I visited a start-up that teaches motion control to students. They need a small 3D-printed humanoid robot for the desk, and want the first ones with lecturers this term. After that they expect 40 a year, with changes between batches as users report back.

What it has to do:
- Stand, walk a few steps on a smooth surface, and kneel on its right knee with the left foot flat in front. It gives most lessons from the kneel.
- Have 22 driven axes, which is what their motion editor expects.
- Push a 50 g object aside with either hand. It needn't grip.
- Run a lesson of 45 minutes on one charge.

What it has to fit:
- Their padded case is 520 mm high, 200 mm wide and 150 mm deep inside. The robot goes in upright with its arms down.
- The target mass is 1,350 g.
- They supply the charger: 8.4 V, 1 A, for a 7.2 V pack of two lithium-ion cells with balancing, on a four-pole M8 plug. Charging must not mean opening the robot.

How it will be treated:
- It is used indoors, on dry desks, by students who handle it.
- It gets a 20 N push in the back and a 15 N knock on the side of the head. It may fall over, but nothing may break.
- No lead may stand out where a finger can hook it.
- Lecturers want to change any failed joint drive themselves, with one small screwdriver.

On our side: we are a small prototype workshop. We have no moulds and can't wait for any, and one person puts each robot together by hand.

# The design

**What the brief asks of the joints**

Twenty-two drives and a pack already weigh over 700 g, so I size the legs for 1,540 g, or 15.1 N, not for the 1,350 g target. The hard cases are one-legged stance, rising from the kneel, and the two knocks.

**1. Spending 22 axes**

Six go to each leg, four to each arm, one to the waist and one to the neck. A second neck axis could replace the waist. But in the kneel the feet and knee stay put, and a waist turns the trunk without disturbing them.

**2. How tall it can be**

The shin sets the scale. It holds two 34 mm servos end to end, from 27.5 to 97.5 mm below the knee, so knee to ankle is 110 mm. The thigh matches it. Standing height is 468 mm. Filling the 520 mm case would stretch the shin to 122 mm. The knee torque at 35° of bend would then be 15.1 N x 122 mm x sin 17.5° = 0.55 N m, above the servo's 0.5 N m rating.

**3. Two sizes of servo**

All are serial bus servos with driver and encoder inside. Sixteen are compact: 21 g, 0.22 N m rated, 0.88 N m stalled. Six strong ones (50 g, 0.5 and 1.5 N m) drive hip roll, hip pitch and knee. A compact knee would hold only 15° of bend on one leg.

- Hip roll: 15.1 N x 30 mm = 0.45 N m against 0.5, on an estimated mass; to be summed again with the lead covers.
- Hip pitch: 8 N of upper body, 100 mm up, leaning 23°: 0.31 N m.
- Knee: 0.50 N m at 35° of bend. Rising on the front leg alone, bent 96°, takes 15.1 N x 82 mm = 1.2 N m, a short effort below stall but over twice the rating. Whether the servo's heat cut-out allows it is to be tested.
- Shoulder, arm level: about 130 g at 90 mm plus 50 g at 184 mm = 0.21 N m against 0.22.
- Elbow and arm yaw: under 0.1 N m. Neck: about 0.03 N m.
- Waist and hip yaw turn about axes that are upright in standing and lean 23° in the kneel. Their load is left to test.

**4. Ankles without motors in them**

One servo on each ankle axis would give pitch 0.22 N m rated. Weight on the ball of the foot asks 15.1 N x 44 mm = 0.66 N m, three quarters of its stall. So both servos sit in the shin, and 22 mm cranks and two rods drive the foot together. Opposite strokes pitch it, like strokes roll it. Pitch gets 0.47 N m rated and 1.86 stalled; roll gets 0.27 and 1.08. Weight on the ball of the foot is still above the rating, so it is for moments only. The foot hangs on an acetal cross in four 3 x 8 x 3 mm bearings. The price is shared travel: beyond 15° of pitch the controller narrows the roll.

**5. Shells that are the skeleton**

Metal brackets under loose covers would widen each limb by the thickness of two brackets and add a second set of parts. The printed shells carry the servos instead, mostly with 1.5 to 2.5 mm walls. Where a servo has an idler opposite its horn, the next link grips both.

**6. Upright axes with one open end**

A fork round a yaw servo would have to swing past its 24.5 mm tail. The pelvis holds three such servos in 87 mm of width, so there is no room. Each yaw servo drives through an aluminium hub in a 17 x 23 x 4 mm bearing, which takes the bending. Shoulder pitch uses a 25 x 32 x 4 mm bearing in a milled collar. In arms and hips the bearing alone sets the height. The servo is screwed to a printed leaf that gives about 35 N/mm along the axis, so the two don't fight.

**7. Getting down on one knee**

The kneel bends the right knee 143° and the left hip 122°. The ranges are 144° and 130°. The calf is recessed for the thigh, the kneecap belongs to the shin, and the toes turn up 27° to rest on the floor. The pelvis narrows to 24.4 mm between the thighs.

**8. Power and leads**

The 7.2 V, 2,500 mAh pack lies in the trunk. Two servo rails have 15 A fuses; each draws 14.7 A with its eleven servos stalled, and the pack gives 30 A. The charge socket and a three-position switch sit between two ribs low on the back. Each leg's leads run as one loom with seven ties, and cross one joint at a time.

**Making**

- Shells, frame, links and soles: PA12, powder-printed. Forty a year rules out moulds, and undercut pockets need no supports. Powder must get out, so every hollow has an opening. Patterns scatter by about 0.3 mm, so where two pegs place a half, one enters a slot, and many screw patterns have 2.4 mm holes.
- Bearing seats in printed parts: bored, reamed or milled afterwards. Split seats have their groove in one half; the other only clamps.
- Hubs: turned 6061. Shoulder plates and ankle lugs: milled 6061. Cranks and waist retainer: laser-cut 6061.
- Ankle crosses: milled acetal. Rods: turned 303 stainless. Treads: laser-cut rubber. Power and controller boards: FR4, with their parts soldered on.
- Bought: servos, 15 bearings, ball links, pins, pack, connectors, switch, M2 screws and heat-set inserts.

**Assembly**

1. Set the inserts; address and centre the servos.
2. Fit waist servo, hub, bearing, retainer and belly plate to the pelvis core.
3. Build each leg aside from the hip down, plugging and tying its loom as it grows.
4. Set the legs in from the sides and clamp their bearings with the pelvis sides.
5. Screw the chest frame to the waist; add neck, pack and boards.
6. Build each shoulder outward, then hang on the finished arm.
7. Close trunk, lower back and head. Set zero offsets on a limited supply.

For service, limb halves open with a PH0 screwdriver.

**Check against the brief**

- Case: met. 468 mm high, 172 mm over the forearms, 118 mm from toe to back ribs.
- Mass: missed. I estimate 1,540 g, 14% over; the strong servos are 300 g of it. Compact ones in their place would save only 174 g and weaken the knees, so I ask the start-up: will 1,540 g plus lead covers do?
- 22 axes: met.
- Kneel: met for joint range, with only about 1° to spare at the right knee and in the left hip's roll; balance to be tested. Standing and walking: to be tested.
- 50 g push: to be tested. The shoulder sum is close to its rating and rests on an estimated arm mass.
- 45 minutes: to be tested. At an estimated 2.5 A the pack lasts an hour.
- Charger: open until the start-up tells me its plug's width and pin order. It charges from outside, in 2.5 hours at the least, if its plug is no more than 11 mm across; the switch is next to it.
- 20 N and 15 N knocks: to be tested. The head knock puts 15 N x 133 mm = 2.0 N m on the waist bearing and servo.
- No leads to hook: missed. A short bow shows behind each hip, and under a thigh raised high. Leads also show between the walls of each shin, behind the waist and the neck, and where they cross to each shoulder. All these places need covers that keep a finger out and come off with no more than the PH0 screwdriver, soft ones where a joint moves. Their fit must be tried over each joint's whole range, and they load knees already at their rating and shoulders close to it, so on one leg the knee must then bend less than 35°.
- Drives changed with one screwdriver: missed. Some leg leads need their ties cut. These ties must become a kind that opens by hand, yet holds the loom to its lengths and clears the moving thigh, which may need wider tunnels. The shoulder pitch servo comes out with its plate, and parting them means breaking the bearing's retaining compound, so I supply that servo as a spare with plate, hub and bearing already fitted. Every spare servo must also come with its bus address set.
- No moulds: met. 40 a year by one person: the hours for each robot are still to be timed. Changes between batches need new files but no moulds.
- First robots this term: not shown. The lead covers, new ties and tests have to be planned against the term's dates.

Other weak spots: a thigh raised while turned or rolled touches the pelvis or hip bracket early, at an estimated 96° in the worst corner, so the controller limits how far it rises by how far it is turned and rolled. At 40° of ankle pitch only a few degrees of inward roll remain. There are no brakes, so the robot sags when switched off. How hard a closing knee then pinches a finger has to be worked out, and a fall from standing belongs in the knock tests.

I have yet to put the lead covers and the new ties into the model below, and I can't release it without them.

design.py (build123d, millimetres) builds the pieces and their assembly, and ends with product, the parts list, where each made piece names the folder of its shop programs. Its other words: bodies: what moves as one, the first standing still; joins: how the copies of a body hold; joints: a tree, each at 0 in the pose drawn; loops: pins that close a linkage; cables: drawn only; order: each copy with the way it comes from, and how far; show: about six seconds of the product at work; yearly: how many are made in a year; spec: the ratings, loads, sizes and flows of such a product; drives: what moves each axis; tools: tool points with their payload; balances: it walks, flies, swims or balances. Part 1 of 4:

FILE: design.py
"""A 22-axis desk-top humanoid: printed shells round serial bus servos, kneeling on its right knee.

Each link is drawn upright about its own axis, x forward, y to the left and z up. Limbs are drawn as left ones, so +y is outboard.
"""
from functools import cache
from itertools import accumulate, permutations
from math import acos, atan2, cos, degrees, hypot, radians, sin, tan

from build123d import *


# ---------------------------------------------------------------- skeleton
LEFT, RIGHT = 1, -1
SIDES = {LEFT: "left", RIGHT: "right"}
HIP_Y, THIGH, SHIN, ANKLE_HEIGHT = 30, 110, 110, 27
HIP_YAW_X, WAIST_X, ARM_YAW_X, HIP_ROLL_Z, ROLL_Z = -6, 4, -8, -5, -4.5
SHOULDER_X, SHOULDER_Y, SHOULDER_Z, UPPER_ARM = 6, 68.5, 124, 89
NECK_X, NECK_Z = 24, 142

# The kneeling pose, in degrees from standing upright; yaw and roll count outward.
LEAN = 23
POSE = {
    "waist yaw": 7, "neck pitch": 35,
    "left hip yaw": 20, "left hip roll": -9, "left hip pitch": 121.8, "left knee": 96, "left ankle pitch": 0, "left ankle roll": 0,
    "right hip yaw": 15, "right hip roll": -2, "right hip pitch": 60.7, "right knee": 142.8, "right ankle pitch": -4, "right ankle roll": 13,
    "left shoulder pitch": -5, "left shoulder roll": 18, "left arm yaw": -9, "left elbow": 34,
    "right shoulder pitch": 8, "right shoulder roll": 1, "right arm yaw": -6, "right elbow": 50,
}
# axis: the link that carries it, the link that it moves, the moved link's origin, a point on the axis, its direction, its range
TRUNK_AXES = {
    "waist yaw": ("pelvis", "chest", (0, 0, 0), (WAIST_X, 0, 62), (0, 0, 1), (-45, 45)),
    "neck pitch": ("chest", "head", (NECK_X, 0, NECK_Z), (0, 0, 0), (0, 1, 0), (-20, 45)),
}
LIMB_AXES = {
    "hip yaw": ("pelvis", "hip bracket", (0, HIP_Y, 0), (HIP_YAW_X, 0, 28), (0, 0, 1), (-30, 30)),
    "hip roll": ("hip bracket", "hip block", (0, 0, 0), (-27, 0, HIP_ROLL_Z), (1, 0, 0), (-10, 35)),
    "hip pitch": ("hip block", "thigh", (0, 0, 0), (0, 0, 0), (0, -1, 0), (-20, 130)),
    "knee": ("thigh", "shin", (0, 0, -THIGH), (0, 0, 0), (0, 1, 0), (0, 144)),
    "ankle pitch": ("shin", "cross", (0, 0, -SHIN), (0, 0, 0), (0, -1, 0), (-40, 40)),
    "ankle roll": ("cross", "foot", (0, 0, 0), (0, 0, ROLL_Z), (1, 0, 0), (-20, 20)),
    "shoulder pitch": ("chest", "shoulder", (SHOULDER_X, SHOULDER_Y, SHOULDER_Z), (0, -37, 0), (0, -1, 0), (-60, 150)),
    "shoulder roll": ("shoulder", "fork", (0, 0, 0), (0, 0, 0), (1, 0, 0), (0, 90)),
    "arm yaw": ("fork", "upper arm", (0, 0, 0), (ARM_YAW_X, 0, -31), (0, 0, 1), (-90, 90)),
    "elbow": ("upper arm", "forearm", (0, 0, -UPPER_ARM), (0, 0, 0), (0, -1, 0), (0, 120)),
}

# ---------------------------------------------------------------- outer shapes; a third number at a corner is its radius
WALL, GAP, PLAY = 1.8, 0.8, 0.15  # shell wall, least gap between links that move, play round what lies in a pocket
FIT, DRAW = 0.1, 0.2  # play a side in a one-piece fork, whose cheeks spring in by it; the slit that a bearing clamp's screws draw on
FLOAT = 0.4  # play at each face of a servo that slides sideways into a sintered slot
END_Y, CORE_Y, FACE, CHEEK_Y = 13, 13.7, 14.5, 17  # half widths: a limb's narrow end, its body, the horn faces, the cheeks that grip them

HEAD_CENTRE, HEAD_SEAM = (-2.5, 50), -4
HEAD_BAND, HEAD_PANEL = (15, 28.5, 30.5), (23, 19.5, 19.5)  # half width, radius of the crown, x at the chin
HEAD_HEM = [(-40, 29), (-8, 24.5), (3, 24.5), (5.5, 22), (20, 20.5), (29, 15.5), (40, 15.5)]
NECK_DEPTH, NECK_CORNER, NECK_FOOT, NECK_TOP, NECK_BAND = 14.5, 7.5, 12.5, 34, (7, 8)

CHEST_BOTTOM, CHEST_Y, CHEST_WAIST_Y, CHEST_WIDEST_Z = 63, 39, 27, 116
CHEST_SIDE = [
    (13, 57), (24.5, 72), (36, 88), (45, 105), (47.5, 121), (45, 135), (37, 146), (24, 152), (4, 156.5), (-12, 153.5), (-26, 144),
    (-36, 128), (-43, 104), (-47, 80), (-48, 57),
]
CHEST_CROWN = [2, 2.5, 3.5, 4.5, 5, 4.5, 3, 1.5, 1, 1.5, 2, 2.5, 2.5, 2.5, 2.5]  # how far each point falls away toward the flanks
CHEST_HEM = [(-60, 81), (-46, 81), (-41, 76), (-22, 76), (-13, CHEST_BOTTOM), (60, CHEST_BOTTOM)]  # cut away over the waist's leads
CHEST_SEAM = [(SHOULDER_X, 50), (SHOULDER_X, 134), (NECK_X, 145), (NECK_X, 170)]
SOCKET_Y = 32
SOCKET_FLOOR = [(-15, 138), (3, 149), (20, 144), (29, 134), (29, 120), (12, 84), (-23, 100)]
SOCKET_RIM = [(-21, 142), (4, 154), (26, 148.5), (39, 137), (41, 116), (24, 70), (-36, 98)]
YOKE_SLOT = [(1, 140), (17, 136.5), (21.5, 142), (19, 144), (10, 147.5), (1, 149, 2)]
COLLAR_Y, COLLAR_X = 17.8, (2, 43)
BADGE_Y, BADGE_Z, BADGE_TICKS = 10, (98, 125), (103, 115, 121)
NAVEL_Z, NAVEL_D, NAVEL_DOTS = 73, 15, (71.5, 74.5)
VENT_Y, VENT_Z, VENT_H = 12, (100, 104, 108), 1.6

PELVIS_BOTTOM, PELVIS_STEP, PELVIS_TOP, PELVIS_BACK = 28.3, 34.7, 61.7, -36
PELVIS_PLAN = [(17, 9), (10, 17), (10, HIP_Y + 4), (1, HIP_Y + 13.5), (-28, HIP_Y + 12.5), (PELVIS_BACK, HIP_Y + 7)]
CROTCH_Y = END_Y - GAP  # the pelvis's half width where a raised thigh passes it
BELLY_Y, BELLY_SIDE = 11, [(20, PELVIS_TOP), (19.5, 27), (16, 23), (6, 21), (-2, 25.5), (-2, PELVIS_BOTTOM), (17, PELVIS_BOTTOM), (17, PELVIS_TOP)]
BELLY_SEAM_Y, BELLY_DOT, BELLY_SLOTS = 8, (13, 50), (31, 44, 57)
LUMBAR_Y, LUMBAR_BACK, LUMBAR_STEP = 26, -47, 51
LUMBAR_SIDE = [(PELVIS_BACK, 69), (LUMBAR_BACK, 69), (LUMBAR_BACK, 43), (-43, 37), (PELVIS_BACK, 37)]

DRUM_R, DRUM_FROM, DRUM_TO = 19.5, SOCKET_Y + 1 - SHOULDER_Y, -17.5
BARREL_X = 17
BARREL_END = [(DRUM_TO, -15), (10, -15), (12, -13), (14.5, -6), (14.5, 14.5, 14), (DRUM_TO, 14.5)]
FORK_X, FORK_BASE, FORK_BOTTOM = 21.7, -19, -27
FORK_CHEEK = [(-13.5, FORK_BOTTOM), (13.5, FORK_BOTTOM), (13.5, 6), (6, 14), (-6, 14), (-13.5, 6)]
ARM_TOP, ARM_STEP = FORK_BOTTOM - GAP, -60.5
ARM_BLOCK = [(-21, ARM_TOP), (18.2, ARM_TOP), (18.2, ARM_STEP), (-21, ARM_STEP)]
ARM_END = [
    (-19.5, -58), (17, -58), (17, -61), (8.2, -67.5), (8.6, -71), (16.5, -83), (13, -97), (5, -101.5), (-6, -101.5), (-11.5, -95),
    (-12.5, -82), (-15.8, -66), (-19.5, -61),
]
ARM_PANEL = [(-17, -29.5), (12, -29.5), (12, -50), (-17, -50)]
ARM_LEDGE = [(-18, -56), (15, -56), (15, -58.8), (-18, -58.8)]
FOREARM_CHEEK = [(-2, 14.5), (14, 4), (14, -31), (-14, -31), (-14.5, -11), (-19.5, -5), (-20, 22), (-17.5, 22), (-14, 14)]
FOREARM_FACET, WRIST_DOTS = [(-15, CHEEK_Y), (-21, CHEEK_Y - 2.1), (-21, CHEEK_Y)], [(-3.5, -51), (3.5, -51)]
FOREARM_BEAD = [(CHEEK_Y, -27.5), (CHEEK_Y + 0.6, -28.3), (CHEEK_Y + 0.6, -29.1), (CHEEK_Y, -29.9)]
FOREARM_MOUTH = [(20, 30), (-17.5, 30), (-17.5, -4), (-12.5, -10.5), (-12.5, -18.5), (20, -18.5)]
FOREARM_PLAN, FOREARM_END, FIST_TOP = [(13.5, 13), (12, FACE), (-12, FACE), (-13.5, 13)], -49, -53
FIST_BACK = [(-8, FIST_TOP), (7, FIST_TOP), (15, -64), (14, -92), (-12, -89), (-13, -61)]
FIST_PALM = [(-8, FIST_TOP), (7, FIST_TOP), (13, -62), (13, -73), (-12, -73), (-12, -61)]
KNUCKLES, KNUCKLE_DOTS = (0, 0, -95), [(3.5, -85), (7, -86.5), (4.5, -88.5)]
FINGER_X, FINGER_W, FINGER_PITCH, FINGER_DROPS = -11.5, 6, 6.4, (0, 1.5, 2.5, 2)
FINGER_JOINTS = [(0, (-6, 8), (-92.5, -84), 1.2), (0.2, (-13, -4), (-92, -79), 1.4), (0.4, (-10, 3), (-82, -76.5), 1)]  # taper, y, z, bevel
THUMB_JOINTS = [  # middle, turn, size, bevel
    ((10.5, -4, -64.5), (-15, -25, 0), (10, 10, 17), 2), ((15, -7, -75.5), (-25, 0, 0), (8, 9, 15), 2),
    ((9.5, -12.5, -78), (0, -10, 15), (15, 6, 7.6), 1.5),
]

THIGH_SIDE = [(-10, 13, 6), (11, 13, 7), (16, -10), (20.5, -48, 160), (17, -86), (-11.8, -86), (-11.8, -78), (-18, -50), (-22.5, -20, 5)]
# The inner cheek is round about the hip, where it passes the hip bracket
THIGH_INNER = [(-21.5, -16), (-13.4, -5), (-13.4, 13.4, 13.3), (13.4, 13.4, 13.3), (13.4, -2), *THIGH_SIDE[2:-1], (-22.5, -20)]
THIGH_END = [(13.8, -80), (13.8, -THIGH - 13.8, 13.7), (-11.8, -THIGH - 13.8, 11.7), (-11.8, -80)]
THIGH_PLATE = [(-30, 20), (30, 20), (30, -84), (17, -84), (14, -81.5), (4, -80.5), (-2, -75), (-8, -65), (-17, -55), (-30, -53)]
THROAT_R, THIGH_HOLE, THIGH_DOTS = 34, (-8, -22), [(2.3 * k - 5, -21 - 0.06 * k * k) for k in range(9)]
DOT_D, LINE, SEAM_W = 1.5, 0.4, 0.6  # the small holes in the shells, how deep their lines are, and how wide a seam
HIP_COVER = [(-20, 11, 3), (12, 14, 5), (17, -18, 3), (-14.5, -20, 3)]
COVER_T = 3.5
SHIN_ANKLE = [(16, -99), (12.5, -109), (0, -125, 10), (-13, -106)]
SHIN_INNER = [(-7.5, 11.5), (1, 20), (20.5, 22), (19, -18), (19, -46), *SHIN_ANKLE, (-17, -55, 20), (-26.5, -40, 20), (-25, -26), (-20, -12)]
SHIN_OUTER = [
    (-19, 12), (-14, 16), (-8, 15), (-3, 20.5), (6, 24), (20.5, 23.5), (20, -18), (20, -30), *SHIN_ANKLE, (-13, -96), (-10, -57),
    (-19, -43, 8), (-15, -16),
]
CALF_Y, CALF_FRONT, CALF_FOOT, CALF_TICK = 18.4, (7, 13), -60, (-17, -15)
KNEECAP = [(8, 12), (16, 21), (17.5, 26.5), (22, 25), (27.5, 14), (29, -8), (20, -18), (8, -18)]
KNEE_ROOM = [(0, 30), (18.5, 30), (18.5, 24.3), (20.7, 23.3), (25.5, 13.6), (27, -7.5), (21, -14), (24, -17), (24, -20), (0, -20)]
SHIN_WINDOW = [(1, -30.5), (7, -29.5), (10.5, -32, 2), (9.5, -38, 4), (3.5, -42), (3.5, -36, 2)]
SHIN_HOLES, SHIN_DOT = [(-4, -41), (-0.5, -37), (5, -46), (4, -24), (13, -30)], (15, -59)
SHIN_GROOVE = [(-20, -68.5), (25, -71.5), (25, -72.1), (-20, -69.1)]
SHIN_STEP = [(-25, -28), (3, -30.5), (9, -31), (25, -34.5), (25, -35.3), (9, -31.8), (3, -31.3), (-25, -28.8)]
SHIN_RIDGE = [(-11.5, -96), (-9, -96), (-6, -58), (-8.5, -58)]
CAP_R, CAP_T, CAP_TAB, OUTER_CAP_TAB = 10.5, 3, (10.5, 27.5), (19, 1.6)

FOOT_UNDER, SOLE_T, TREAD_T, BALL_X, TOE_SLOPE = -24, 2, 1, 44, 0.5
FOOT_ROWS = [  # x, half width, top
    (-31.5, 12, -15.5), (-29, 17, -13.5), (-18, 17, -13.5), (-16.5, 16, -13.5), (9, 17, -14), (11, 21, -15), (BALL_X, 22.5, -18),
    (56, 19.5, -14), (65, 12, -10.8),
]
HEEL_BLOCK = [(-29.5, 13.3), (-29.5, 18), (-27.5, 20), (-13, 20), (-13, 13.3)]
INSTEP_HOLE, RIM_HOLE, FLANK_HOLE = (35, 15), (-15.2, 16.5), (-10, -21.5)
CLEVIS_FACET = [(17.5, -1), (23.5, -15.5), (27, -5.5)]
CLEVIS_RELIEF = (2, 3)  # the inner cheek leans away from the ball link: from this far above the ball's centre, by this much

# ---------------------------------------------------------------- bought units
# A servo lies about its output axis z, horn up, its tail toward -x: nose, tail, radius of the nose's corners, idler holes, their circle.
SERVO_W, SERVO_T, HORN_D, HORN_T, HORN_PCD, SHAFT_D = 20, 23, 16, 2.7, 12, 5
SERVO = {"Servo": (9.5, 24.5, 6, 6, HORN_PCD), "Plain servo": (9.5, 24.5, 6, 0, 0), "Strong servo": (10, 30, 9.9, 4, 8)}
CASE_HOLES, STRONG_HOLES, CASE_TAP = (12.5, 20.5), (12.5, 26), 5.5  # M2 along the tail, in both faces
CASE_SQUARE = [(u * 6, v * 6) for u in (-1, 1) for v in (-1, 1)]  # and four in a plain servo's back
HORN_WELL, HORN_HOLE = (6, 1), 2.8  # the counterbore of a horn's own screw, and the hole by which a link leaves that free
SOCKET_BAY = (7, 6.5, 8.5)  # a corner of the tail, cut back for each of the two bus sockets
PLUG, PLUG_AT = (3.5, 6.4, 2.5), (6.75, -7.1)  # a three-pin plug: thick, wide, half its length; its y and z in a servo
SHOULDER_BEARING, YAW_BEARING, ANKLE_BEARING = (25, 32, 4), (17, 23, 4), (3, 8, 3)  # 6705, 6703 and MR83: bore, outside, width
M2, M2_CLEAR, HEAD_D, HEAD_H, HEAD_BORE, INSERT_D, BOSS_D = 2, 2.2, 3, 0.6, 3.4, 3, 6.5
M2_MEDIUM = 2.4  # ISO 273 medium, where a sintered piece's pattern of screws must all go in at once
FLAT_D, FLAT_BORE = 3.5, 4.1  # every screw that enters a servo is countersunk: its cone leaves the link no play to slip in
# What lies under a pan head, or under the top of a flat one.
HORN_GRIP, HUB_GRIP, SHELL_GRIP, CASE_GRIP, THIN_GRIP, SKULL_GRIP, EAR_GRIP, POST_GRIP, DEEP_GRIP = 2.4, 7.8, 2, 1.5, 1.2, 1, 2.5, 5.5, 4
BALL_D, BALL_LENGTH, BALL_FLANGE, EYE_D, EYE_W = 5.8, 8, (5.5, 1), 8.5, 2.8
EYES = {"front": ("Ball link", 4.5, 14.5, 7.2), "heel": ("Rod end", 4.2, 12, 5)}  # kind, its shank's diameter and end, the rod's thread in it
PIN_D, PIN_LENGTH, PIN_BORE, PIN_VENT, SHIM_T = 3, 12, 2.97, 1.5, 1
PIN_DEPTH = PIN_LENGTH - SHIM_T - ANKLE_BEARING[2]
PACK_X, PACK_Y, PACK_Z = (-25, -6), 18.5, (65.5, 133.5)  # two 18650 cells side by side
SWITCH_HOLE, SWITCH_DEPTH, SWITCH_TAGS = (13.4, 8.8), 16, (-4, 0, 4)  # a KCD11 and its cut-out
JACK_THREAD, JACK_DEPTH, JACK_NUT = 8, 11, (10, 2)  # an M8 socket to IEC 61076-2-104, and its nut's width and height
JACK_POLES = [(1.1, 1.7), (-1.45, 1.1), (1.1, -1.7), (-1.45, -1.1)]
XT30, XT30_PINS, XT30_PITCH, XT30_NOSE = (10.3, 5.2), 13.1, 5, 6  # its section; from its mouth to the board's pads; the plug's part in it
XT30_HOLES = [(XT30_PITCH / 2, 0, 1.9), (5.5, -10, 1)]  # in the board, each side of its middle: a pin's and a lug's, and their diameter
XT30_GRIP, XT30_CUPS = 8.05, (3.4, 4.5)  # the plug's body outside, and its solder cups in their sleeves
WIRE_D, PACK_WIRE_D = 1.1, 2.2  # 24 and 16 AWG
TIE_W, TIE_T, TIE_HEAD, TIE_BAR, TIE_ROOM = 1.8, 0.8, (3.4, 3, 2.6), 1.4, 1.3  # a cable tie, the bar that it goes round, and its tunnel
LOOM_D = {"Waist tie": 6.2, "Hip tie": 4.6, "Thigh tie": 3.8}  # what each is drawn tight on


def along(origin, way, x_dir=None):
    return Plane(origin, x_dir=x_dir, z_dir=way)


def shifted(plane, *by):
    return along(plane.origin + Vector(*by), plane.z_dir, plane.x_dir)


def slanted(angle):
    """Forward and up by an angle from the vertical."""
    return (sin(radians(angle)), 0, cos(radians(angle)))


# ---------------------------------------------------------------- where the servos lie
X, Y, Z = Vector(1, 0, 0), Vector(0, 1, 0), Vector(0, 0, 1)
HUB_TOP = 20.5  # from a servo's middle to the plate that its hub hangs on
HUB_SEAT, HUB_FLANGE_D, HUB_BORE = (17.01, 4.2), 19, (6.3, 2.5)  # a 6703 k5 seat and its length; the bore for a plate's spigot and its depth
SPIGOT_H, HUB_SPIGOT_D = 0.8, HORN_WELL[0] - 0.05  # what enters a horn's counterbore
RING_AT = FACE + HUB_SEAT[1] - YAW_BEARING[2]
GROOVE_W, CLAMP_AT = YAW_BEARING[2] + 0.05, 15  # a split seat's milled width, and how far from its axis the screws draw it shut
LEAF_W, LEAF_T, LEAF_PAD, LEAF_SLIT = 18, 1.4, (3.5, 9), 0.6  # a yaw servo's leaf; where its pad begins and ends, past the axis
# A shoulder servo hangs on a plate, whose collar holds a 6705 round the horn. Heights are from the plate's back, on the servo.
PLATE_T, SHOULDER_RING_AT, COLLAR_D, HORN_BELOW_DRUM = 1.5, 2, 35, 1.5
COLLAR_BORE, COLLAR_STEP_D = SHOULDER_BEARING[1] + 0.03, 30.8  # the outer ring is set in retaining compound, where the hub leaves it
SHOULDER_HUB_SEAT, SHOULDER_HUB_FLANGE, SHOULDER_HUB_CUP = 25.01, (26.5, 0.8), (HORN_D + 0.1, 1)  # k5; diameter and length of the others
DRUM_FLOOR = DRUM_FROM - HORN_BELOW_DRUM - SHOULDER_HUB_CUP[1] + SHOULDER_BEARING[2] + SHOULDER_HUB_FLANGE[1]
HIP_PLATE, HIP_SERVO_SLANT, ROLL_SERVO_LEAN, ELBOW_SERVO_SLANT = -12.7, 35, 16, 10
WAIST = along((WAIST_X, 0, 42), Z, X)
NECK = along((0, 0, 0), Y, -Z)
HIP_YAW = along((HIP_YAW_X, 0, 48), -Z, X)
HIP_ROLL_HORN = along((HIP_PLATE - FACE, 0, HIP_ROLL_Z), X, -Z)
LEANED = shifted(Plane.XY.rotated((ROLL_SERVO_LEAN, 0, 0)), 0, 0, HIP_ROLL_Z)  # that servo's tail leans inboard, out of the hip cover's way
HIP_ROLL = along(HIP_ROLL_HORN.origin, X, -LEANED.z_dir)
HIP_PITCH = along((0, 0, 0), Y, slanted(-HIP_SERVO_SLANT))
KNEE = along((0, 0, -THIGH), Y, -Z)
SHOULDER_PITCH = along((0, DRUM_FROM - HORN_BELOW_DRUM - FACE, 0), Y, Z)
SHOULDER_ROLL = along((0, 0, 0), X, Y)
ARM_YAW = along((ARM_YAW_X, 0, FORK_BOTTOM - HUB_TOP), Z, -X)
ELBOW = along((0, 0, -UPPER_ARM), Y, slanted(180 - ELBOW_SERVO_SLANT))
HINGE = along((0, 0, 0), Y, Z)  # a horn at its own link's origin
HIP_YAW_CASE = shifted(HIP_YAW, 0, HIP_Y, 0)
HIP_YAW_HORN = along(HIP_YAW.origin, -Z, Y)
NECK_HORN = shifted(NECK, NECK_X, 0, NECK_Z)
SHOULDER_CASE = shifted(SHOULDER_PITCH, SHOULDER_X, SHOULDER_Y, SHOULDER_Z)

# The ankle's two linkages: the servo in the shin, the way its crank points, the ball on the foot, the rod between its balls.
CRANK, CRANK_T, CRANK_HUB_R, CRANK_TIP_R = 22, 2, 9, 3.5
CRANK_GRIP, CRANK_HOLES = CRANK_T - (FLAT_BORE - FLAT_D) / 2, 3
ANKLE_SERVO_Y = SERVO_T / 2 - FACE
LINKAGE = {
    "front": (along((2.5, ANKLE_SERVO_Y, -37), Y, Z), 1, (24, 14, -7), 78),
    "heel": (along((3, ANKLE_SERVO_Y, -73), Y, Z), -1, (-22.5, 13, -9.5), 44),
}
ROD_THREAD, ROD_PITCH, ROD_RELIEF, ROD_NECK_D = 3, 0.5, (2.2, 1.1), 3.8
ROD_COLLAR = 5  # a groove sets off this much of the front rod's lower end
RODS = {"front": (5, 4.5), "heel": (4.5, 4.5)}  # diameter, length of each neck
CROSS_X, CROSS_Y, CROSS_Z, CROSS_BEVEL, CROSS_HOLE = 11, 13, (-12, 4), 3, (7.5, -8.6)
PIN_MOUTHS = [along(way * CROSS_X + Z * ROLL_Z, way) for way in (X, -X)] + [along(way * CROSS_Y, way) for way in (Y, -Y)]
LUG_R, LUG_T, LUG_BORE, LUG_TAP, LUG_DRILL, WELL_FLOOR = 5.8, 5, 6.6, 5.5, (1.6, 6.5), -17
SEAT_LEAD, BLIND_LEAD = 0.3, 0.5  # the lead-in of a bearing seat, and of one that is met unseen
LUG_X, CLEVIS_R, HEEL_EAR_T = -CROSS_X - SHIM_T, 4.3, 2.9
RIM_DIP = [(-11, -13), (-5, WELL_FLOOR - 0.3), (5, WELL_FLOOR - 0.3), (11, -13)]  # under the caps, for the whole roll
STANDOFF, STANDOFF_D, STANDOFF_LENGTH = (12, -15.5), 4.5, 25
# from, to, and the half widths there
TREADS = {"Heel tread": (-29, 7, 14, 14.5), "Ball tread": (13, BALL_X - 0.5, 19, 20.5), "Toe tread": (1, 21.5, 20, 11)}

# Inside the shells
THIGH_ROOM = [(16.5, -THROAT_R - 1), (17.6, -50), (16.2, -78.2), (-9.9, -78.2), (-16.1, -50), (-17.5, -THROAT_R - 1)]
THIGH_ROOM_FRONT = [(FACE, -30), (FACE, -50), (CORE_Y - WALL, -54), (CORE_Y - WALL, -80), (-12.3, -80), (-FACE, -45), (-FACE, -30)]
KNEE_DUCT_Y, LEAD_NOTCH, THROAT_Y, THROAT_BEAD, BEAD_R = (-9.5, -4), 5, 11.5, (-15.8, -39), 3
KNEE_DUCT = [(12.6, -77), (12.6, -THIGH - 12.6, 12.4), (0, -THIGH - 12.6), (0, -THIGH - 15), (-4, -THIGH - 15), (-4, -THIGH), (8, -THIGH), (8, -77)]
CALF_RECESS = [(-18, 0), (-30, 0), (-30, -55), (-17, -55), (-7.8, -37), (-5.5, -25), (-12, -16)]
COVER_RECESS, COVER_PAD = [(-15, 7, 2), (2, 7, 2), (7, 0, 2), (7, -7, 2), (12, -15, 2), (-12, -16, 2)], 0.5
ELBOW_WAY = [(15, -58), (15, -60), (6, -66.5), (-2, -66.5), (-2, -60.5), (8, -60.5), (8, -58)]
LUMBAR_ROOM = [(-30, 75), (LUMBAR_BACK + WALL, 75), (LUMBAR_BACK + WALL, 43.6), (-42, 38.8), (-30, 38.8)]
TONGUE = [(-8.5, 0.5), (HEAD_SEAM, 0.5), (HEAD_SEAM, 0), (2, 0), (2.7, -0.7), (2.7, -5.5), (-4.5, -5.5)]  # from the back of the head into the front
HIP_RIB = [(-15, 12), (-10, 14), (-6, 16.5), (2, 22), (2, 25), (-15, 25)]  # under the hip bracket's plate, inboard of where the thigh swings
STRAP_TOP, STRAP_UNDER, STRAP_Y, STRAP_END_T = -11, -15.5, 7, 3.2  # the hip block's strap, under the roll servo to its idler, from that axis
HIP_HEEL = (HIP_PLATE + FIT, HIP_ROLL_Z + STRAP_UNDER)  # where the block's gusset meets it
GUSSET_POCKET, GUSSET_WEB = [(-10.2, -9.8, 0.6), (-10.2, -19.3, 1.5), (1.6, -25.8, 0.5)], 4
LEAD_WINDOW = (1.7, 13), (3.6, 9.2), (-34, -23.5)  # to the hip pitch servo: a plug passes
DRUM_TONGUE = (13.5, -9.5, 7)  # x, y and z to which the drum's two tongues reach along the roll servo
SHOULDER_PLATE = [(18, 7, 6), (11.3, 22.5, 3), (-8, 16.5, 8), (-31.5, 3, 2.5)]  # half of it, in its servo's x and y
PLATE_HOLES = [(9, 18), (9, -18), (-28, 0)]
RETAINER, RETAINER_T, RETAINER_BORE = [(12.5, 8.5, 2), (5, 17.5, 2), (-5, 17.5, 2), (-12.5, 8.5, 2)], 1.2, 21.4  # over the waist bearing
RETAINER_HOLES = [(u * 3, v * 14.3) for u in (-1, 1) for v in (-1, 1)]
PEG_D, PEG_H = 2.4, 2.5  # the pegs by which one half of a housing finds the other
PEG_HOLE, PEG_SLOT, PEG_BOSS_D = 2.8, 0.6, 5  # the first peg's hole, how much longer a second one's slot is, and a hole's boss
PELVIS_PEGS, ARM_PEGS, THIGH_PEGS = [(-33.3, 47.5), (6.8, 52)], [(12.7, -88.5)], [(15.5, -72), (-10, -70)]
PACK_SLOT, GUARD_H = 3.7, 5.5  # half the slot that the pack's leads slide down; how far the ribs beside the stop switch stand out
CRADLE_Y, CRADLE_TOP, CRADLE_R = 20.3, 120, 10.7  # its rear corners are round, for the leads that pass them
BAY_X, BAY_Y, BAY_Z, SHELF_Z, YAW_WALL_Y = -22.4, 13.4, 36.5, 51, 18.2  # the pelvis's bay for the leads and the switch
PELVIS_HOLLOW = [(-20.6, BAY_Z), (8.2, BAY_Z), (8.2, 54.5), (-3, 54.5), (-3, 59), (-20.6, 59)]
YAW_LEAD_WAY = [(BAY_X, HIP_Y + 9), (-30.5, HIP_Y + 9), (-34.4, HIP_Y + 6)]  # behind a hip yaw servo, to its outer socket
WAIST_LEAD_RAMP = [(-23, BAY_Z), (-20, BAY_Z), (-20, BAY_Z - 3)]  # down to the waist servo's socket
# Under the foot, closed by the sole: beside and between the heel's screws, under the instep, and under the toes.
HEEL_HOLLOW, ARCH_HOLLOW = [(-27.5, 5.8, 1), (11, 5.8, 1), (11, 14.2, 1), (-27.5, 14.2, 1)], [(-1.3, 4, 1), (-10.5, 4, 1)]
INSTEP_HOLLOW, TOE_HOLLOW = [(33, 18.5, 3), (14, 18, 3)], [(35, FOOT_UNDER), (35, -19.5), (BALL_X, -20), (57, -15.6), (57, FOOT_UNDER)]
BELLY_HOLLOW = [(1, PELVIS_BOTTOM), (1, 25.9), (6.3, 22.9), (15.2, 24.7), (17, 26.8), (17, PELVIS_BOTTOM)]
PAD_R = 8.5  # the pads by which a shoulder fork reaches its horns
HORN_SLOT = HORN_D / 2 + GAP  # half the opening that a horn turns in

SPINE_X, FRAME_FLOOR = (-5.85, -4.15), (62.5, PACK_Z[0])
VOLTS, BOARD_T, BOARD_CORNER = 7.2, 1.6, 2
POWER_BOARD, POWER_SIZE, POWER_HOLES = along((20.5, 0, 106), X, Y), (54, 36), [(-23.7, 1.5), (23.7, 1.5), (0, 14.8)]
LOGIC_BOARD, LOGIC_SIZE, LOGIC_HOLES = along((-30.5, 0, 96), -X, -Y), (40, 34), [(-17, -14), (17, -14), (-17, 14), (17, 14)]
POWER_SOCKETS = {
    "shoulder": (24, 11.5), "arm": (18.5, 11.5), "waist": (13, 11.5), "neck": (-13, 11.5), "link": (6.6, 15), "panel": (0, 9.2),
    "sense": (-6.6, 15), "pack": (0, -5),
}
LEG_CHAINS, LEG_SOCKET, LEG_SOCKET_PITCH = ("hip yaw", "hip pitch", "knee", "ankle"), (8.2, -7.7), 4.9
POWER_SOCKETS |= {name: (LEG_SOCKET[0] + k * LEG_SOCKET_PITCH, LEG_SOCKET[1]) for k, name in enumerate(LEG_CHAINS)}
PACK_MOUTH = along(POWER_BOARD.from_local_coords((0, POWER_SOCKETS["pack"][1] - XT30_PINS, -XT30[1] / 2)), -Z, Y)  # behind the board
LOGIC_SOCKET = (13.5, 0)
SWITCH, JACK = (along((LUMBAR_BACK, y, 48.5), -X, Y) for y in (-5.5, 7.5))

# A leg's leads are tied down on each side of waist and hip. A tie's plane lies under them, with x along their way
TIE_STAND = TIE_BAR + TIE_ROOM  # a saddle's height, where the wall can't be pierced
HEEL_POINT = Vector(HIP_HEEL[0], 0, HIP_HEEL[1])
GUSSET_EDGE = (HIP_PITCH.from_local_coords((-SERVO["Strong servo"][1] - WALL, -SERVO_W / 2 - PLAY - WALL)) - HEEL_POINT).normalized()
TIES = {
    "chest": ("Waist tie", "chest", along((PACK_X[0] - 1.8 + CRADLE_R, CRADLE_Y - CRADLE_R, 72), Y - X, -X - Y).offset(CRADLE_R + TIE_STAND)),
    "pelvis": ("Waist tie", "pelvis", along((PELVIS_BACK, BAY_Y + LOOM_D["Waist tie"] / 2, 47.5), -X, -Z)),
    "bracket": ("Hip tie", "hip bracket", along((HIP_ROLL.origin.X - SERVO_T / 2 - CASE_GRIP - TIE_STAND, -9.5, 12), -X, -Z)),
    "strap": ("Hip tie", "hip block", along((-25, -STRAP_Y, HIP_ROLL_Z - 13), -Y, X)),
    "gusset": ("Hip tie", "hip block", along(HEEL_POINT + GUSSET_EDGE * 9.5 - Y * 8.5, Y.cross(GUSSET_EDGE), GUSSET_EDGE)),
    "tail": ("Thigh tie", "hip block", along(HIP_PITCH.from_local_coords((-SERVO["Strong servo"][1] - WALL, 6.7, -5)), -HIP_PITCH.x_dir, Y)),
    "thigh": ("Thigh tie", "thigh", along((17.1 - TIE_STAND, 7, -45.5), -X, Z)),
}
BLOCK_TIES = [name for name, (_, link, _) in TIES.items() if link == "hip block"]


# ---------------------------------------------------------------- where the screws sit: under the head, z toward the driver
def circle_of(count, diameter):
    return [(diameter / 2 * cos(radians(a)), diameter / 2 * sin(radians(a))) for a in range(0, 360, 360 // count)] if count else []


def ring(horn, grip=HORN_GRIP, count=6, circle=HORN_PCD, face=1):
    """Screws in a servo's horn, or with face -1 in its idler."""
    return [along(horn.from_local_coords((*at, face * (FACE + grip))), horn.z_dir * face) for at in circle_of(count, circle)]


def tail(case, face, grip=CASE_GRIP, holes=CASE_HOLES[:1]):
    """Screws in a servo's case, in the horn's face (1) or the back (-1)."""
    return [along(case.from_local_coords((-at, 0, face * (SERVO_T / 2 + grip))), case.z_dir * face) for at in holes]


def square(case):
    """Screws in the four holes of a plain servo's back."""
    return [along(case.from_local_coords((*at, -SERVO_T / 2 - CASE_GRIP)), -case.z_dir) for at in CASE_SQUARE]


def on_leaf(case, root):
    """Screws in those two of them that lie away from a leaf's root."""
    return [seat for seat, (_, y) in zip(square(case), CASE_SQUARE) if y * root < 0]


def sunk(seats, grip=SHELL_GRIP):
    """The mouths of the inserts under these screws."""
    return [seat.offset(-grip) for seat in seats]


WAIST_SCREWS, WAIST_CASE_SCREWS = ring(WAIST, HUB_GRIP), tail(WAIST, 1, holes=CASE_HOLES[1:])
BELLY_SCREWS = tail(WAIST, -1, holes=CASE_HOLES)
RETAINER_AT = WAIST.offset(RING_AT + YAW_BEARING[2])
RETAINER_SCREWS = [along(RETAINER_AT.from_local_coords((*hole, RETAINER_T)), Z) for hole in RETAINER_HOLES]
HIP_CLAMPS = [(HIP_YAW_X + way * CLAMP_AT, PELVIS_BOTTOM + BOSS_D / 2) for way in (1, -1)]
PELVIS_SCREWS = [along((x, HIP_Y + SHELL_GRIP, z), Y) for x, z in (*HIP_CLAMPS, (-33.3, 42))]
LUMBAR_SCREWS = [along((PELVIS_BACK - SHELL_GRIP, y, 42), -X) for y in (-22.3, 22.3)]
HIP_YAW_SCREWS, HIP_YAW_CASE_SCREWS = ring(HIP_YAW_HORN, HUB_GRIP), on_leaf(HIP_YAW_CASE, 1)
IDLER = dict(count=SERVO["Strong servo"][3], circle=SERVO["Strong servo"][4], face=-1)
HIP_ROLL_SCREWS = ring(HIP_ROLL_HORN), ring(HIP_ROLL_HORN, **IDLER)
HIP_ROLL_CASE_SCREWS = tail(HIP_ROLL, 1), tail(HIP_ROLL, -1, holes=STRONG_HOLES)
HIP_PITCH_CASE_SCREWS = [tail(HIP_PITCH, face, holes=STRONG_HOLES) for face in (1, -1)]
LEG_HINGE_SCREWS = ring(HINGE), ring(HINGE, **IDLER)
KNEE_CASE_SCREWS = tail(KNEE, 1, holes=STRONG_HOLES), tail(KNEE, -1)  # two cones in one face clock each case
THIGH_SCREWS = [along((-1, SHELL_GRIP, -41.5), Y)]
COVER_SCREWS = [along((x, CHEEK_Y + COVER_PAD + THIN_GRIP, z), Y) for x, z in ((8.5, 5.5), (12, -6))]
FRONT_CASE_SCREWS = square(LINKAGE["front"][0])
HEEL_CASE_SCREWS = tail(LINKAGE["heel"][0], 1, POST_GRIP, CASE_HOLES[1:]), tail(LINKAGE["heel"][0], -1, holes=CASE_HOLES)
STANDOFF_SCREWS = [along((STANDOFF[0], FACE + CASE_GRIP, STANDOFF[1]), Y)]
CAP_PCD = 14.5
CAPS = {way: along((0, way * CHEEK_Y, -SHIN), Y * way, X * -way) for way in (1, -1)}
CAP_SCREWS = [along((*at, THIN_GRIP), Z) for at in circle_of(4, CAP_PCD)]
LUG_SCREWS = [along((LUG_X - LUG_T / 2, y, WELL_FLOOR - SHELL_GRIP), -Z) for y in (-3, 3)]
SOLE_SCREWS = [along((x, y, FOOT_UNDER - THIN_GRIP), -Z) for x, y in ((-24, 0), (2, 0), (38, -13), (38, 13))]
CLEVIS_SCREWS = [along(LINKAGE["front"][2], Y * way).offset(BALL_LENGTH / 2 + EAR_GRIP) for way in (1, -1)]
HEEL_SCREW = along(LINKAGE["heel"][2], Y).offset(BALL_LENGTH / 2 + HEEL_EAR_T)
NECK_SCREWS = [[seat for k, seat in enumerate(ring(NECK_HORN, face=face)) if k % 3] for face in (1, -1)]  # four of the six holes
NECK_CASE_SCREWS = tail(NECK, 1, holes=CASE_HOLES)
NECK_HALF_SCREWS = [along((HEAD_SEAM - SHELL_GRIP, y, 29.5), -X) for y in (-7, 7)]
NAPE_SCREWS = [along((SHELL_GRIP - NECK_DEPTH, y, 38), X) for y in (-4, 4)]
HEAD_SCREWS = {way: [along((-0.5, way * (HEAD_PANEL[0] - WALL + SKULL_GRIP), z), Y * way) for z in (44, 61.5)] for way in (1, -1)}
TRUNK_SCREWS = [along((SPINE_X[0] - SHELL_GRIP, y, z), -X) for y in (-24, 24) for z in (82, 140)]
TRUNK_GRIP = SHELL_GRIP + SPINE_X[1] - SPINE_X[0]
POWER_SCREWS = [along(POWER_BOARD.from_local_coords((*hole, BOARD_T)), X) for hole in POWER_HOLES]
LOGIC_SCREWS = [along(LOGIC_BOARD.from_local_coords((*hole, BOARD_T)), -X) for hole in LOGIC_HOLES]
PLATE_AT = SHOULDER_CASE.offset(SERVO_T / 2)
PLATE_SCREWS = [along(PLATE_AT.from_local_coords((*hole, PLATE_T)), Y) for hole in PLATE_HOLES]
SHOULDER_CASE_SCREWS = tail(SHOULDER_CASE, 1, PLATE_T, CASE_HOLES)
DRUM_HORN = along(SHOULDER_PITCH.origin, Y, X)
DRUM_SCREWS, DRUM_CASE_SCREWS = ring(DRUM_HORN, POST_GRIP), tail(SHOULDER_ROLL, -1, DEEP_GRIP, CASE_HOLES[1:])
BARREL_SCREWS = [tail(SHOULDER_ROLL, face, DEEP_GRIP) for face in (1, -1)]  # through the barrel and the drum's tongues
FORK_SCREWS = ring(SHOULDER_ROLL), ring(SHOULDER_ROLL, face=-1)
ARM_YAW_SCREWS = ring(along(ARM_YAW.origin, Z, X), HUB_GRIP, count=3)
ARM_YAW_CASE_SCREWS = on_leaf(ARM_YAW, -1)
ARM_CLAMP = (ARM_YAW_X - CLAMP_AT, ARM_TOP - BOSS_D / 2 - 0.5)  # a lug behind the yaw bearing
ARM_SCREWS = [along((x, -SHELL_GRIP, z), -Y) for x, z in (ARM_CLAMP, (14.5, -32), (12.6, -84))]
ELBOW_CASE_SCREWS = tail(ELBOW, 1), tail(ELBOW, -1, holes=CASE_HOLES)
ELBOW_SCREWS = ring(HINGE), ring(HINGE, face=-1)
PEG_X, PEG_Y, PEG_END = 6, 4, -61
FIST_SCREWS = [along((x, PEG_Y + SHELL_GRIP, -57.5), Y) for x in (-3, 3)]


# ---------------------------------------------------------------- features
PLANES = {"x": lambda at: Plane.YZ.offset(at), "y": lambda at: Plane.XZ.offset(-at), "z": lambda at: Plane.XY.offset(at)}
WAYS = {"x": X, "y": Y, "z": Z}


def outline(axis, at, corners):
    """A sketch square to an axis: corners are (y, z), (x, z) or (x, y)."""
    with BuildSketch(PLANES[axis](at)) as sketch:
        with BuildLine():
            Polyline(*[corner[:2] for corner in corners], close=True)
        make_face()
        for u, v, *radius in corners:
            if radius:
                fillet(sketch.vertices().sort_by_distance((u, v, 0))[0], radius[0])
    return sketch.sketch


def slab(axis, corners, start, end, bevel=(0, 0)):
    """An outline extruded along an axis, with the edges of its first and last face bevelled."""
    with BuildPart() as part:
        extrude(outline(axis, start, corners), end - start, dir=WAYS[axis])
        for size, last in zip(bevel, (0, -1)):
            if size:
                chamfer(part.edges().group_by(Axis((0, 0, 0), WAYS[axis]))[last], size)
    return part.part


def block(x, y, z, bevel=0):
    """A box between two x, two y and two z."""
    with BuildPart() as part:
        with Locations((sum(x) / 2, sum(y) / 2, sum(z) / 2)):
            Box(*(abs(b - a) for a, b in (x, y, z)))
        if bevel:
            chamfer(part.edges(), bevel)
    return part.part


def rod(axis, centre, d, start, end):
    """A cylinder along an axis, through a centre given as for an outline."""
    return Solid.make_cylinder(d / 2, end - start, Plane(PLANES[axis](start).from_local_coords(centre), z_dir=WAYS[axis]))


def turned(profile):
    """A profile of (radius, z) revolved about z."""
    with BuildPart() as part:
        revolve(outline("y", 0, profile), Axis.Z)
    return part.part


def cut(*tools):
    add(tools, mode=Mode.SUBTRACT)


def keep(region):
    add(region, mode=Mode.INTERSECT)


def both_sides(half):
    """An outline of (x, y) for y above 0, closed by its mirror image."""
    return half + [(x, -y, *radius) for x, y, *radius in reversed(half)]


def arch(half_width, foot):
    """An outline that is round about the origin above, and runs straight down to its foot."""
    return [(-half_width, foot), (half_width, foot), *((way * half_width, half_width, half_width - 0.1) for way in (1, -1))]


def mirrored(left):
    with BuildPart() as right:
        add(left)
        mirror(about=Plane.XZ, mode=Mode.REPLACE)
    return right.part


def flipped(solid):
    return solid.mirror(Plane.XZ)


def inset(points, amounts):
    """An open run of points, each moved to its left."""
    moved = []
    for k, ((u, v), by) in enumerate(zip(points, amounts)):
        (u0, v0), (u1, v1) = points[max(k - 1, 0)], points[min(k + 1, len(points) - 1)]
        run = hypot(u1 - u0, v1 - v0)
        moved.append((u - by * (v1 - v0) / run, v + by * (u1 - u0) / run))
    return moved


def screw_holes(seats, grip, reach=4, d=M2_CLEAR):
    """Clearance holes, counterbored from the seat outward."""
    tool = turned([(0, -grip - 0.1), (d / 2, -grip - 0.1), (d / 2, 0), (HEAD_BORE / 2, 0), (HEAD_BORE / 2, reach), (0, reach)])
    cut(*(seat * tool for seat in seats))


def countersinks(seats, grip, reach=4, d=M2_CLEAR):
    """Clearance holes for flat heads, counterbored from the head's top outward."""
    hole, bore, head = d / 2, FLAT_BORE / 2, FLAT_D / 2
    tool = turned([(0, -grip - 0.1), (hole, -grip - 0.1), (hole, hole - head), (bore, bore - head), (bore, reach), (0, reach)])
    cut(*(seat * tool for seat in seats))


def insert_holes(mouths, depth=5):
    """Holes for M2 heat-set inserts, with a lead-in."""
    tool = turned([(0, -depth), (INSERT_D / 2, -depth), (INSERT_D / 2, -0.3), (INSERT_D / 2 + 0.3, 0), (0, 0)])
    cut(*(mouth * tool for mouth in mouths))


def bosses(seats, start, end, d=BOSS_D):
    return [seat * rod("z", (0, 0), d, start, end) for seat in seats]


def horn_holes(horn, seats, grip=HORN_GRIP, reach=4, faces=(1,)):
    """The ring of screw holes, and the hole over the horn's own screw."""
    countersinks(seats, grip, reach)
    cut(*(horn * rod("z", (0, 0), HORN_HOLE, *sorted((face * (FACE - 1), face * (FACE + grip + reach)))) for face in faces))


def spigot(d, start, end):
    """A pilot along z, with a lead-in at its start."""
    lead = 0.3 if end > start else -0.3
    return turned([(0, start), (d / 2 - 0.3, start), (d / 2, start + lead), (d / 2, end), (0, end)])


def horn_pilot():
    """The spigot by which a printed link finds a horn's counterbore."""
    return spigot(HORN_WELL[0] - 2 * FIT, FACE - SPIGOT_H, FACE)


def pegs(spots, seam, way):
    """Pegs that stand out of a seam, toward way along y."""
    return [along((x, seam, z), Y * way) * spigot(PEG_D, PEG_H, -0.5) for x, z in spots]

def peg_holes(spots, seam, way):
    """A round hole places the half; a second peg only keeps it from turning, in a slot that points at that hole."""
    r, depth, ends = PEG_HOLE / 2, PEG_H + 0.5, (-PEG_SLOT / 2, PEG_SLOT / 2)
    flank = [(r + 0.2, 0), (r, 0.2), (r, depth)]
    hole = turned([(0, 0), *flank, (0, depth)])
    with BuildPart() as slot:
        add(slab("x", flank + [(-y, z) for y, z in reversed(flank)], *ends))
        with Locations(*((x, 0, 0) for x in ends)):
            add(hole)
    first, *others = (Vector(x, seam, z) for x, z in spots)
    cut(along(first, Y * way) * hole, *(along(at, Y * way, first - at) * slot.part for at in others))


def tie_anchor(name, saddle=False, both=False):
    """The tunnel that a cable tie is fed through, under a bar; on a saddle, or in the wall itself."""
    kind, _, plane = TIES[name]
    x, y = TIE_W / 2 + 0.5, LOOM_D[kind] / 2
    if saddle:
        stand = plane * block((-x - 1.8, x + 1.8), (-y, y), (-TIE_STAND - 0.8, 0))
        add([stand, *[flipped(stand)] * both])
    tunnel = block((-x, x), (-y - TIE_ROOM, y + TIE_ROOM), (-TIE_STAND, 0.5)) - block((-x, x), (-y, y), (-TIE_BAR, 0))
    cut(plane * tunnel, *[flipped(plane * tunnel)] * both)


def case_outline(kind, play=0):
    nose, tail_end, corner, *_ = SERVO[kind]
    return both_sides([(nose + play, SERVO_W / 2 + play, corner + play), (-tail_end - play, SERVO_W / 2 + play, 1)])


@cache
def servo_room(kind, back=0, front=0):
    """A servo's pocket, with play at its back and its horn's face, and the openings that its horn and idler turn in."""
    with BuildPart() as room:
        add(slab("z", case_outline(kind, PLAY), -SERVO_T / 2 - back, SERVO_T / 2 + front))
        add(rod("z", (0, 0), 2 * HORN_SLOT, -FACE if SERVO[kind][3] else 0, FACE))
    return room.part


def lead_in(axis, corners, mouth, way):
    """The flared mouth of a pocket with a convex outline, which opens toward way along the axis."""
    u0, v0 = (sum(corner[k] for corner in corners) / len(corners) for k in (0, 1))
    wider = [(u + 0.5 * (1 if u > u0 else -1), v + 0.5 * (1 if v > v0 else -1), *radius) for u, v, *radius in corners]
    with BuildPart() as flare:
        loft([outline(axis, mouth - 0.5 * way, corners), outline(axis, mouth, wider)], ruled=True)
    return flare.part


@cache
def yaw_slot():
    """The room of a yaw servo in a housing that is split on y = 0, flared into both halves."""
    nose, tail_end = SERVO["Plain servo"][:2]
    mouth = both_sides([(nose + PLAY, SERVO_T / 2 + FLOAT), (-tail_end - PLAY, SERVO_T / 2 + FLOAT)])
    with BuildPart() as slot:
        add([servo_room("Plain servo", FLOAT, FLOAT), lead_in("y", mouth, 0, 1), lead_in("y", mouth, 0, -1)])
    return slot.part


# The bearing alone places a hip or arm yaw axis along itself. Its servo floats, screwed to a leaf that is stiff against the torque and
# gives along the axis at 35 N a mm
def leaf_room(root):
    x, y, z = LEAF_W / 2 + LEAF_SLIT, SERVO_W / 2 + PLAY, -SERVO_T / 2 - FLOAT
    return block((-x, x), (root * y, -root * (LEAF_PAD[1] + LEAF_SLIT)), (z - LEAF_T - LEAF_SLIT, z + 2 * FLOAT))


def leaf(root):
    """Behind a servo's back, rooted in the wall on that side of y; the ramp at its tip lets the servo slide in."""
    (near, tip), back = LEAF_PAD, -SERVO_T / 2
    wall, under, top = -SERVO_W / 2 - 1, back - FLOAT, back - FLOAT - LEAF_T
    side = [(wall, under), (near - FLOAT, under), (near, back), (tip - 1, back), (tip, under), (tip, top), (wall, top)]
    return slab("x", [(-root * y, z) for y, z in side], -LEAF_W / 2, LEAF_W / 2)


@cache
def hub_pilot():
    """Over a horn: the spigot by which a plate finds its hub."""
    return spigot(HUB_BORE[0] - 2 * PLAY, HUB_TOP - 2, HUB_TOP)


@cache
def yaw_seat(kind):
    """Round a horn, the seat of a 6703's outer ring: a groove with bevelled lips, the cap that only clamps it there, or a bore."""
    r, low = YAW_BEARING[1] / 2, RING_AT
    lip, roof, top = r - 1, low + GROOVE_W, low + YAW_BEARING[2]
    wall = {
        "groove": [
            (lip, low - SEAT_LEAD), (lip + SEAT_LEAD, low), (r, low), (r, roof), (lip + SEAT_LEAD, roof), (lip, roof + SEAT_LEAD), (lip, HUB_TOP),
        ],
        "cap": [(lip, low - FLOAT), (r, low - FLOAT), (r, HUB_TOP)],
        "bore": [(lip, low), (r, low), (r, top - SEAT_LEAD), (r + SEAT_LEAD, top), (r + SEAT_LEAD, HUB_TOP)],
    }
    return turned([(0, SERVO_T / 2), (lip, SERVO_T / 2), *wall[kind], (0, HUB_TOP)])


def ankle_seat(depth):
    """Below z = 0: the seat of an MR83, with its lead-in, and a shoulder that touches the outer ring only."""
    _, outside, width = ANKLE_BEARING
    r = outside / 2
    return turned([(0, 0), (r + SEAT_LEAD, 0), (r, -SEAT_LEAD), (r, -width), (LUG_BORE / 2, -width), (LUG_BORE / 2, -depth), (0, -depth)])


def half(solid, axis, start, end):
    """What lies of a solid between two planes."""
    spans = {name: (start, end) if name == axis else (-200, 200) for name in "xyz"}
    return solid & block(*spans.values())


# ---------------------------------------------------------------- skins; with a wall, the room inside
def head_section(y, radius, chin):
    x, z = HEAD_CENTRE
    jaw = radians(40)
    with BuildSketch(PLANES["y"](y)) as sketch:
        with BuildLine():
            nape = (x - radius * sin(jaw), z - radius * cos(jaw))
            ThreePointArc((x + radius, z + 1), (x, z + radius), nape)
            Polyline(nape, (nape[0] + (nape[1] - 10) / tan(jaw), 10), (chin, 10), (x + radius, z + 1))
        make_face()
    return sketch.sketch


@cache
def head_skin(wall=0):
    rows = [
        (y - wall * lean, radius - wall * shrink, chin - wall * shrink)
        for (y, radius, chin), lean, shrink in ((HEAD_PANEL, 1, 0.4), (HEAD_BAND, 0.4, 1))
    ]
    with BuildPart() as skin:
        loft([head_section(-y, radius, chin) for y, radius, chin in rows] + [head_section(*row) for row in reversed(rows)], ruled=True)
        keep(slab("y", [(x, z + wall) for x, z in HEAD_HEM] + [(40, 90), (-40, 90)], -30, 30))
    return skin.part


def neck_plan(play=0):
    return both_sides([(way * (NECK_DEPTH + play), CORE_Y + play, NECK_CORNER + play) for way in (1, -1)])


@cache
def neck_skin():
    foot = [(NECK_DEPTH + 1, NECK_TOP), (NECK_DEPTH + 1, 14), (NECK_FOOT - 1, -NECK_FOOT, 11)]
    with BuildPart() as skin:
        add(slab("z", neck_plan(), -NECK_FOOT - 1, NECK_TOP))
        keep(slab("y", foot + [(-x, *rest) for x, *rest in reversed(foot)], -20, 20))
    return skin.part


def chest_section(y, wall):
    points = inset(CHEST_SIDE, [wall + crown * (y != 0) for crown in CHEST_CROWN])
    with BuildSketch(PLANES["y"](y)) as sketch:
        with BuildLine():
            add(Edge.make_spline([Vector(*point) for point in points], parameters=list(range(len(points)))))
            Polyline(points[-1], (points[-1][0], 50), (points[0][0], 50), points[0])
        make_face()
    return sketch.sketch


@cache
def chest_band(wall=0):
    """Breast, yoke and back in one crowned band."""
    with BuildPart() as skin:
        loft([chest_section(y, wall) for y in (-CHEST_Y - 1, 0, CHEST_Y + 1)])
    return skin.part


@cache
def chest_skin(wall=0):
    flank = [(CHEST_WAIST_Y - wall, CHEST_BOTTOM - 1), (CHEST_Y - wall, CHEST_WIDEST_Z), (CHEST_Y - wall, 170)]
    with BuildPart() as hollow:
        loft(
            [outline("y", SOCKET_Y - wall, SOCKET_FLOOR), outline("y", CHEST_Y + 0.3 - 2 * wall, SOCKET_RIM), outline("y", CHEST_Y + 5, SOCKET_RIM)],
            ruled=True,
        )
    with BuildPart() as skin:
        add(chest_band(wall))
        keep(slab("x", flank + [(-y, z) for y, z in reversed(flank)], -60, 60))
        keep(slab("y", [(x + wall, z + wall) for x, z in CHEST_HEM] + [(60, 170), (-60, 170)], -50, 50))
        cut(hollow.part, flipped(hollow.part))
    return skin.part


@cache
def pelvis_skin():
    with BuildPart() as skin:
        add(slab("z", both_sides(PELVIS_PLAN), PELVIS_STEP, PELVIS_TOP, bevel=(1.2, 1.2)))
        add(slab("z", both_sides([PELVIS_PLAN[0], (12, CROTCH_Y), (4, CROTCH_Y), (3, HIP_Y - 9), (-17, HIP_Y - 9), (-23, 12)]), PELVIS_BOTTOM, PELVIS_STEP + 2))
        for y in (-HIP_Y, HIP_Y):  # the hip bearings' clamps
            add(rod("z", (HIP_YAW_X, y), 26.4, PELVIS_BOTTOM, PELVIS_STEP + 2))
            (front, _), (rear, _) = HIP_CLAMPS
            lugs = [(rear - 3, PELVIS_BOTTOM, 2), (front + 3, PELVIS_BOTTOM, 2), (front + 3, PELVIS_STEP), (front, PELVIS_STEP + 3), (rear - 3, PELVIS_STEP + 3)]
            add(slab("y", lugs, *sorted((y - 6.2 * y / HIP_Y, y + 3 * y / HIP_Y))))
    return skin.part


@cache
def arm_skin():
    with BuildPart() as skin:
        add(slab("y", ARM_BLOCK, -CORE_Y, CORE_Y, bevel=(1.5, 1.5)))
        add(slab("y", ARM_END, -END_Y, END_Y, bevel=(1.2, 1.2)))
        add(slab("y", ARM_PANEL, CORE_Y, CORE_Y + 1, bevel=(0, 0.5)))
        add(slab("y", ARM_LEDGE, CORE_Y, CORE_Y + 0.6, bevel=(0, 0.4)))
        x, z = ARM_CLAMP
        add(slab("y", [(x + 3, z + 3.25), (x - 3, z + 3.25, 2.5), (x - 3, z - 3.25, 2.5), (x + 3, z - 6)], -3, 6))
    return skin.part


@cache
def thigh_skin():
    with BuildPart() as plate:
        add(slab("y", THIGH_SIDE, 0, CHEEK_Y, bevel=(0, 2)))
        keep(slab("y", THIGH_PLATE, 0, CHEEK_Y))
    with BuildPart() as inner:
        add(slab("y", THIGH_INNER, -CHEEK_Y, 0, bevel=(1.2, 0)))
        keep(slab("x", [(0, 20), (-CHEEK_Y, 20), (-CHEEK_Y, -THROAT_R), (-CORE_Y - 0.2, -83), (-END_Y, -86), (0, -86)], -30, 30))
    with BuildPart() as skin:
        add(slab("y", THIGH_SIDE, 0, CORE_Y))
        add(slab("y", THIGH_END, -END_Y, END_Y, bevel=(0.8, 0.8)))
        add([plate.part, inner.part])
    return skin.part


@cache
def shin_skin():
    ridge, front = CALF_FRONT
    with BuildPart() as calf:
        add(slab("y", SHIN_INNER, -CALF_Y, -FACE, bevel=(1.3, 0)))
        keep(slab("z", [(-40, -FACE), (-40, -CALF_Y), (ridge, -CALF_Y), (front, -CHEEK_Y), (front, -FACE)], CALF_FOOT, 30))
        keep(slab("x", [(-FACE, 30), (-CALF_Y, 30), (-CALF_Y, CALF_FOOT + 10), (-CHEEK_Y, CALF_FOOT), (-FACE, CALF_FOOT)], -40, 40))
    with BuildPart() as skin:
        add(slab("y", SHIN_INNER, -CHEEK_Y, -FACE, bevel=(1.3, 0)))
        add(slab("y", SHIN_OUTER, FACE, CHEEK_Y, bevel=(0, 1.3)))
        add([calf.part, slab("y", KNEECAP, -CHEEK_Y, CHEEK_Y, bevel=(2.5, 2.5))])
        cut(slab("y", KNEE_ROOM, -FACE, FACE))
    return skin.part


def under_foot(x):
    return FOOT_UNDER + max(x - BALL_X, 0) * TOE_SLOPE


@cache
def foot_skin():
    with BuildPart() as skin:
        loft(
            [
                outline("x", x, [(-y, under_foot(x)), (y, under_foot(x)), (y, top - 2), (y - 2.5, top), (2.5 - y, top), (-y, top - 2)])
                for x, y, top in FOOT_ROWS
            ],
            ruled=True,
        )
    return skin.part


# ---------------------------------------------------------------- head and neck
@cache
def head_shell():
    with BuildPart() as shell:
        add(head_skin())
        cut(head_skin(WALL), slab("z", neck_plan(PLAY), 10, 30))
    return shell.part


def make_head_front():
    with BuildPart() as head:
        add(half(head_shell(), "x", HEAD_SEAM, 50))
        screw_holes(HEAD_SCREWS[1] + HEAD_SCREWS[-1], SKULL_GRIP)
    return head.part


def make_head_back():
    with BuildPart() as head:
        add(half(head_shell(), "x", -50, HEAD_SEAM))
        cut(block((HEAD_SEAM - SEAM_W, HEAD_SEAM), (-30, 30), (20, 90)) - head_skin(LINE))
        for way, seats in HEAD_SCREWS.items():
            tongue = [(x, way * (HEAD_PANEL[0] - WALL + y)) for x, y in TONGUE]
            add([slab("z", tongue, seat.origin.Z - BOSS_D / 2, seat.origin.Z + BOSS_D / 2) for seat in seats])
            insert_holes(sunk(seats, SKULL_GRIP), 5.5)
        add(block((-40, -NECK_DEPTH), (-8, 8), (NECK_TOP, 42)) & head_skin(WALL / 2))  # the pad that the neck is screwed to
        insert_holes(sunk(NAPE_SCREWS))
    return head.part


@cache
def neck_post():
    nose, tail_end = SERVO["Servo"][:2]
    back, face, low, high = -SERVO_T / 2 - FLOAT, SERVO_T / 2, -nose - PLAY, tail_end + PLAY
    mouth = [(back, low), (face, low), (face, high), (back, high)]
    with BuildPart() as post:
        add(neck_skin())
        cut(NECK * servo_room("Servo", back=FLOAT), *(lead_in("x", mouth, HEAD_SEAM, way) for way in (1, -1)))
        cut(block((HEAD_SEAM - 1, 0), (-FACE, FACE), (-HORN_SLOT, HORN_SLOT)))
        cut(block((-NECK_DEPTH - 1, -9), (-8.5, -3.5), (13, 25)))  # way of the lead, up the nape
    return post.part
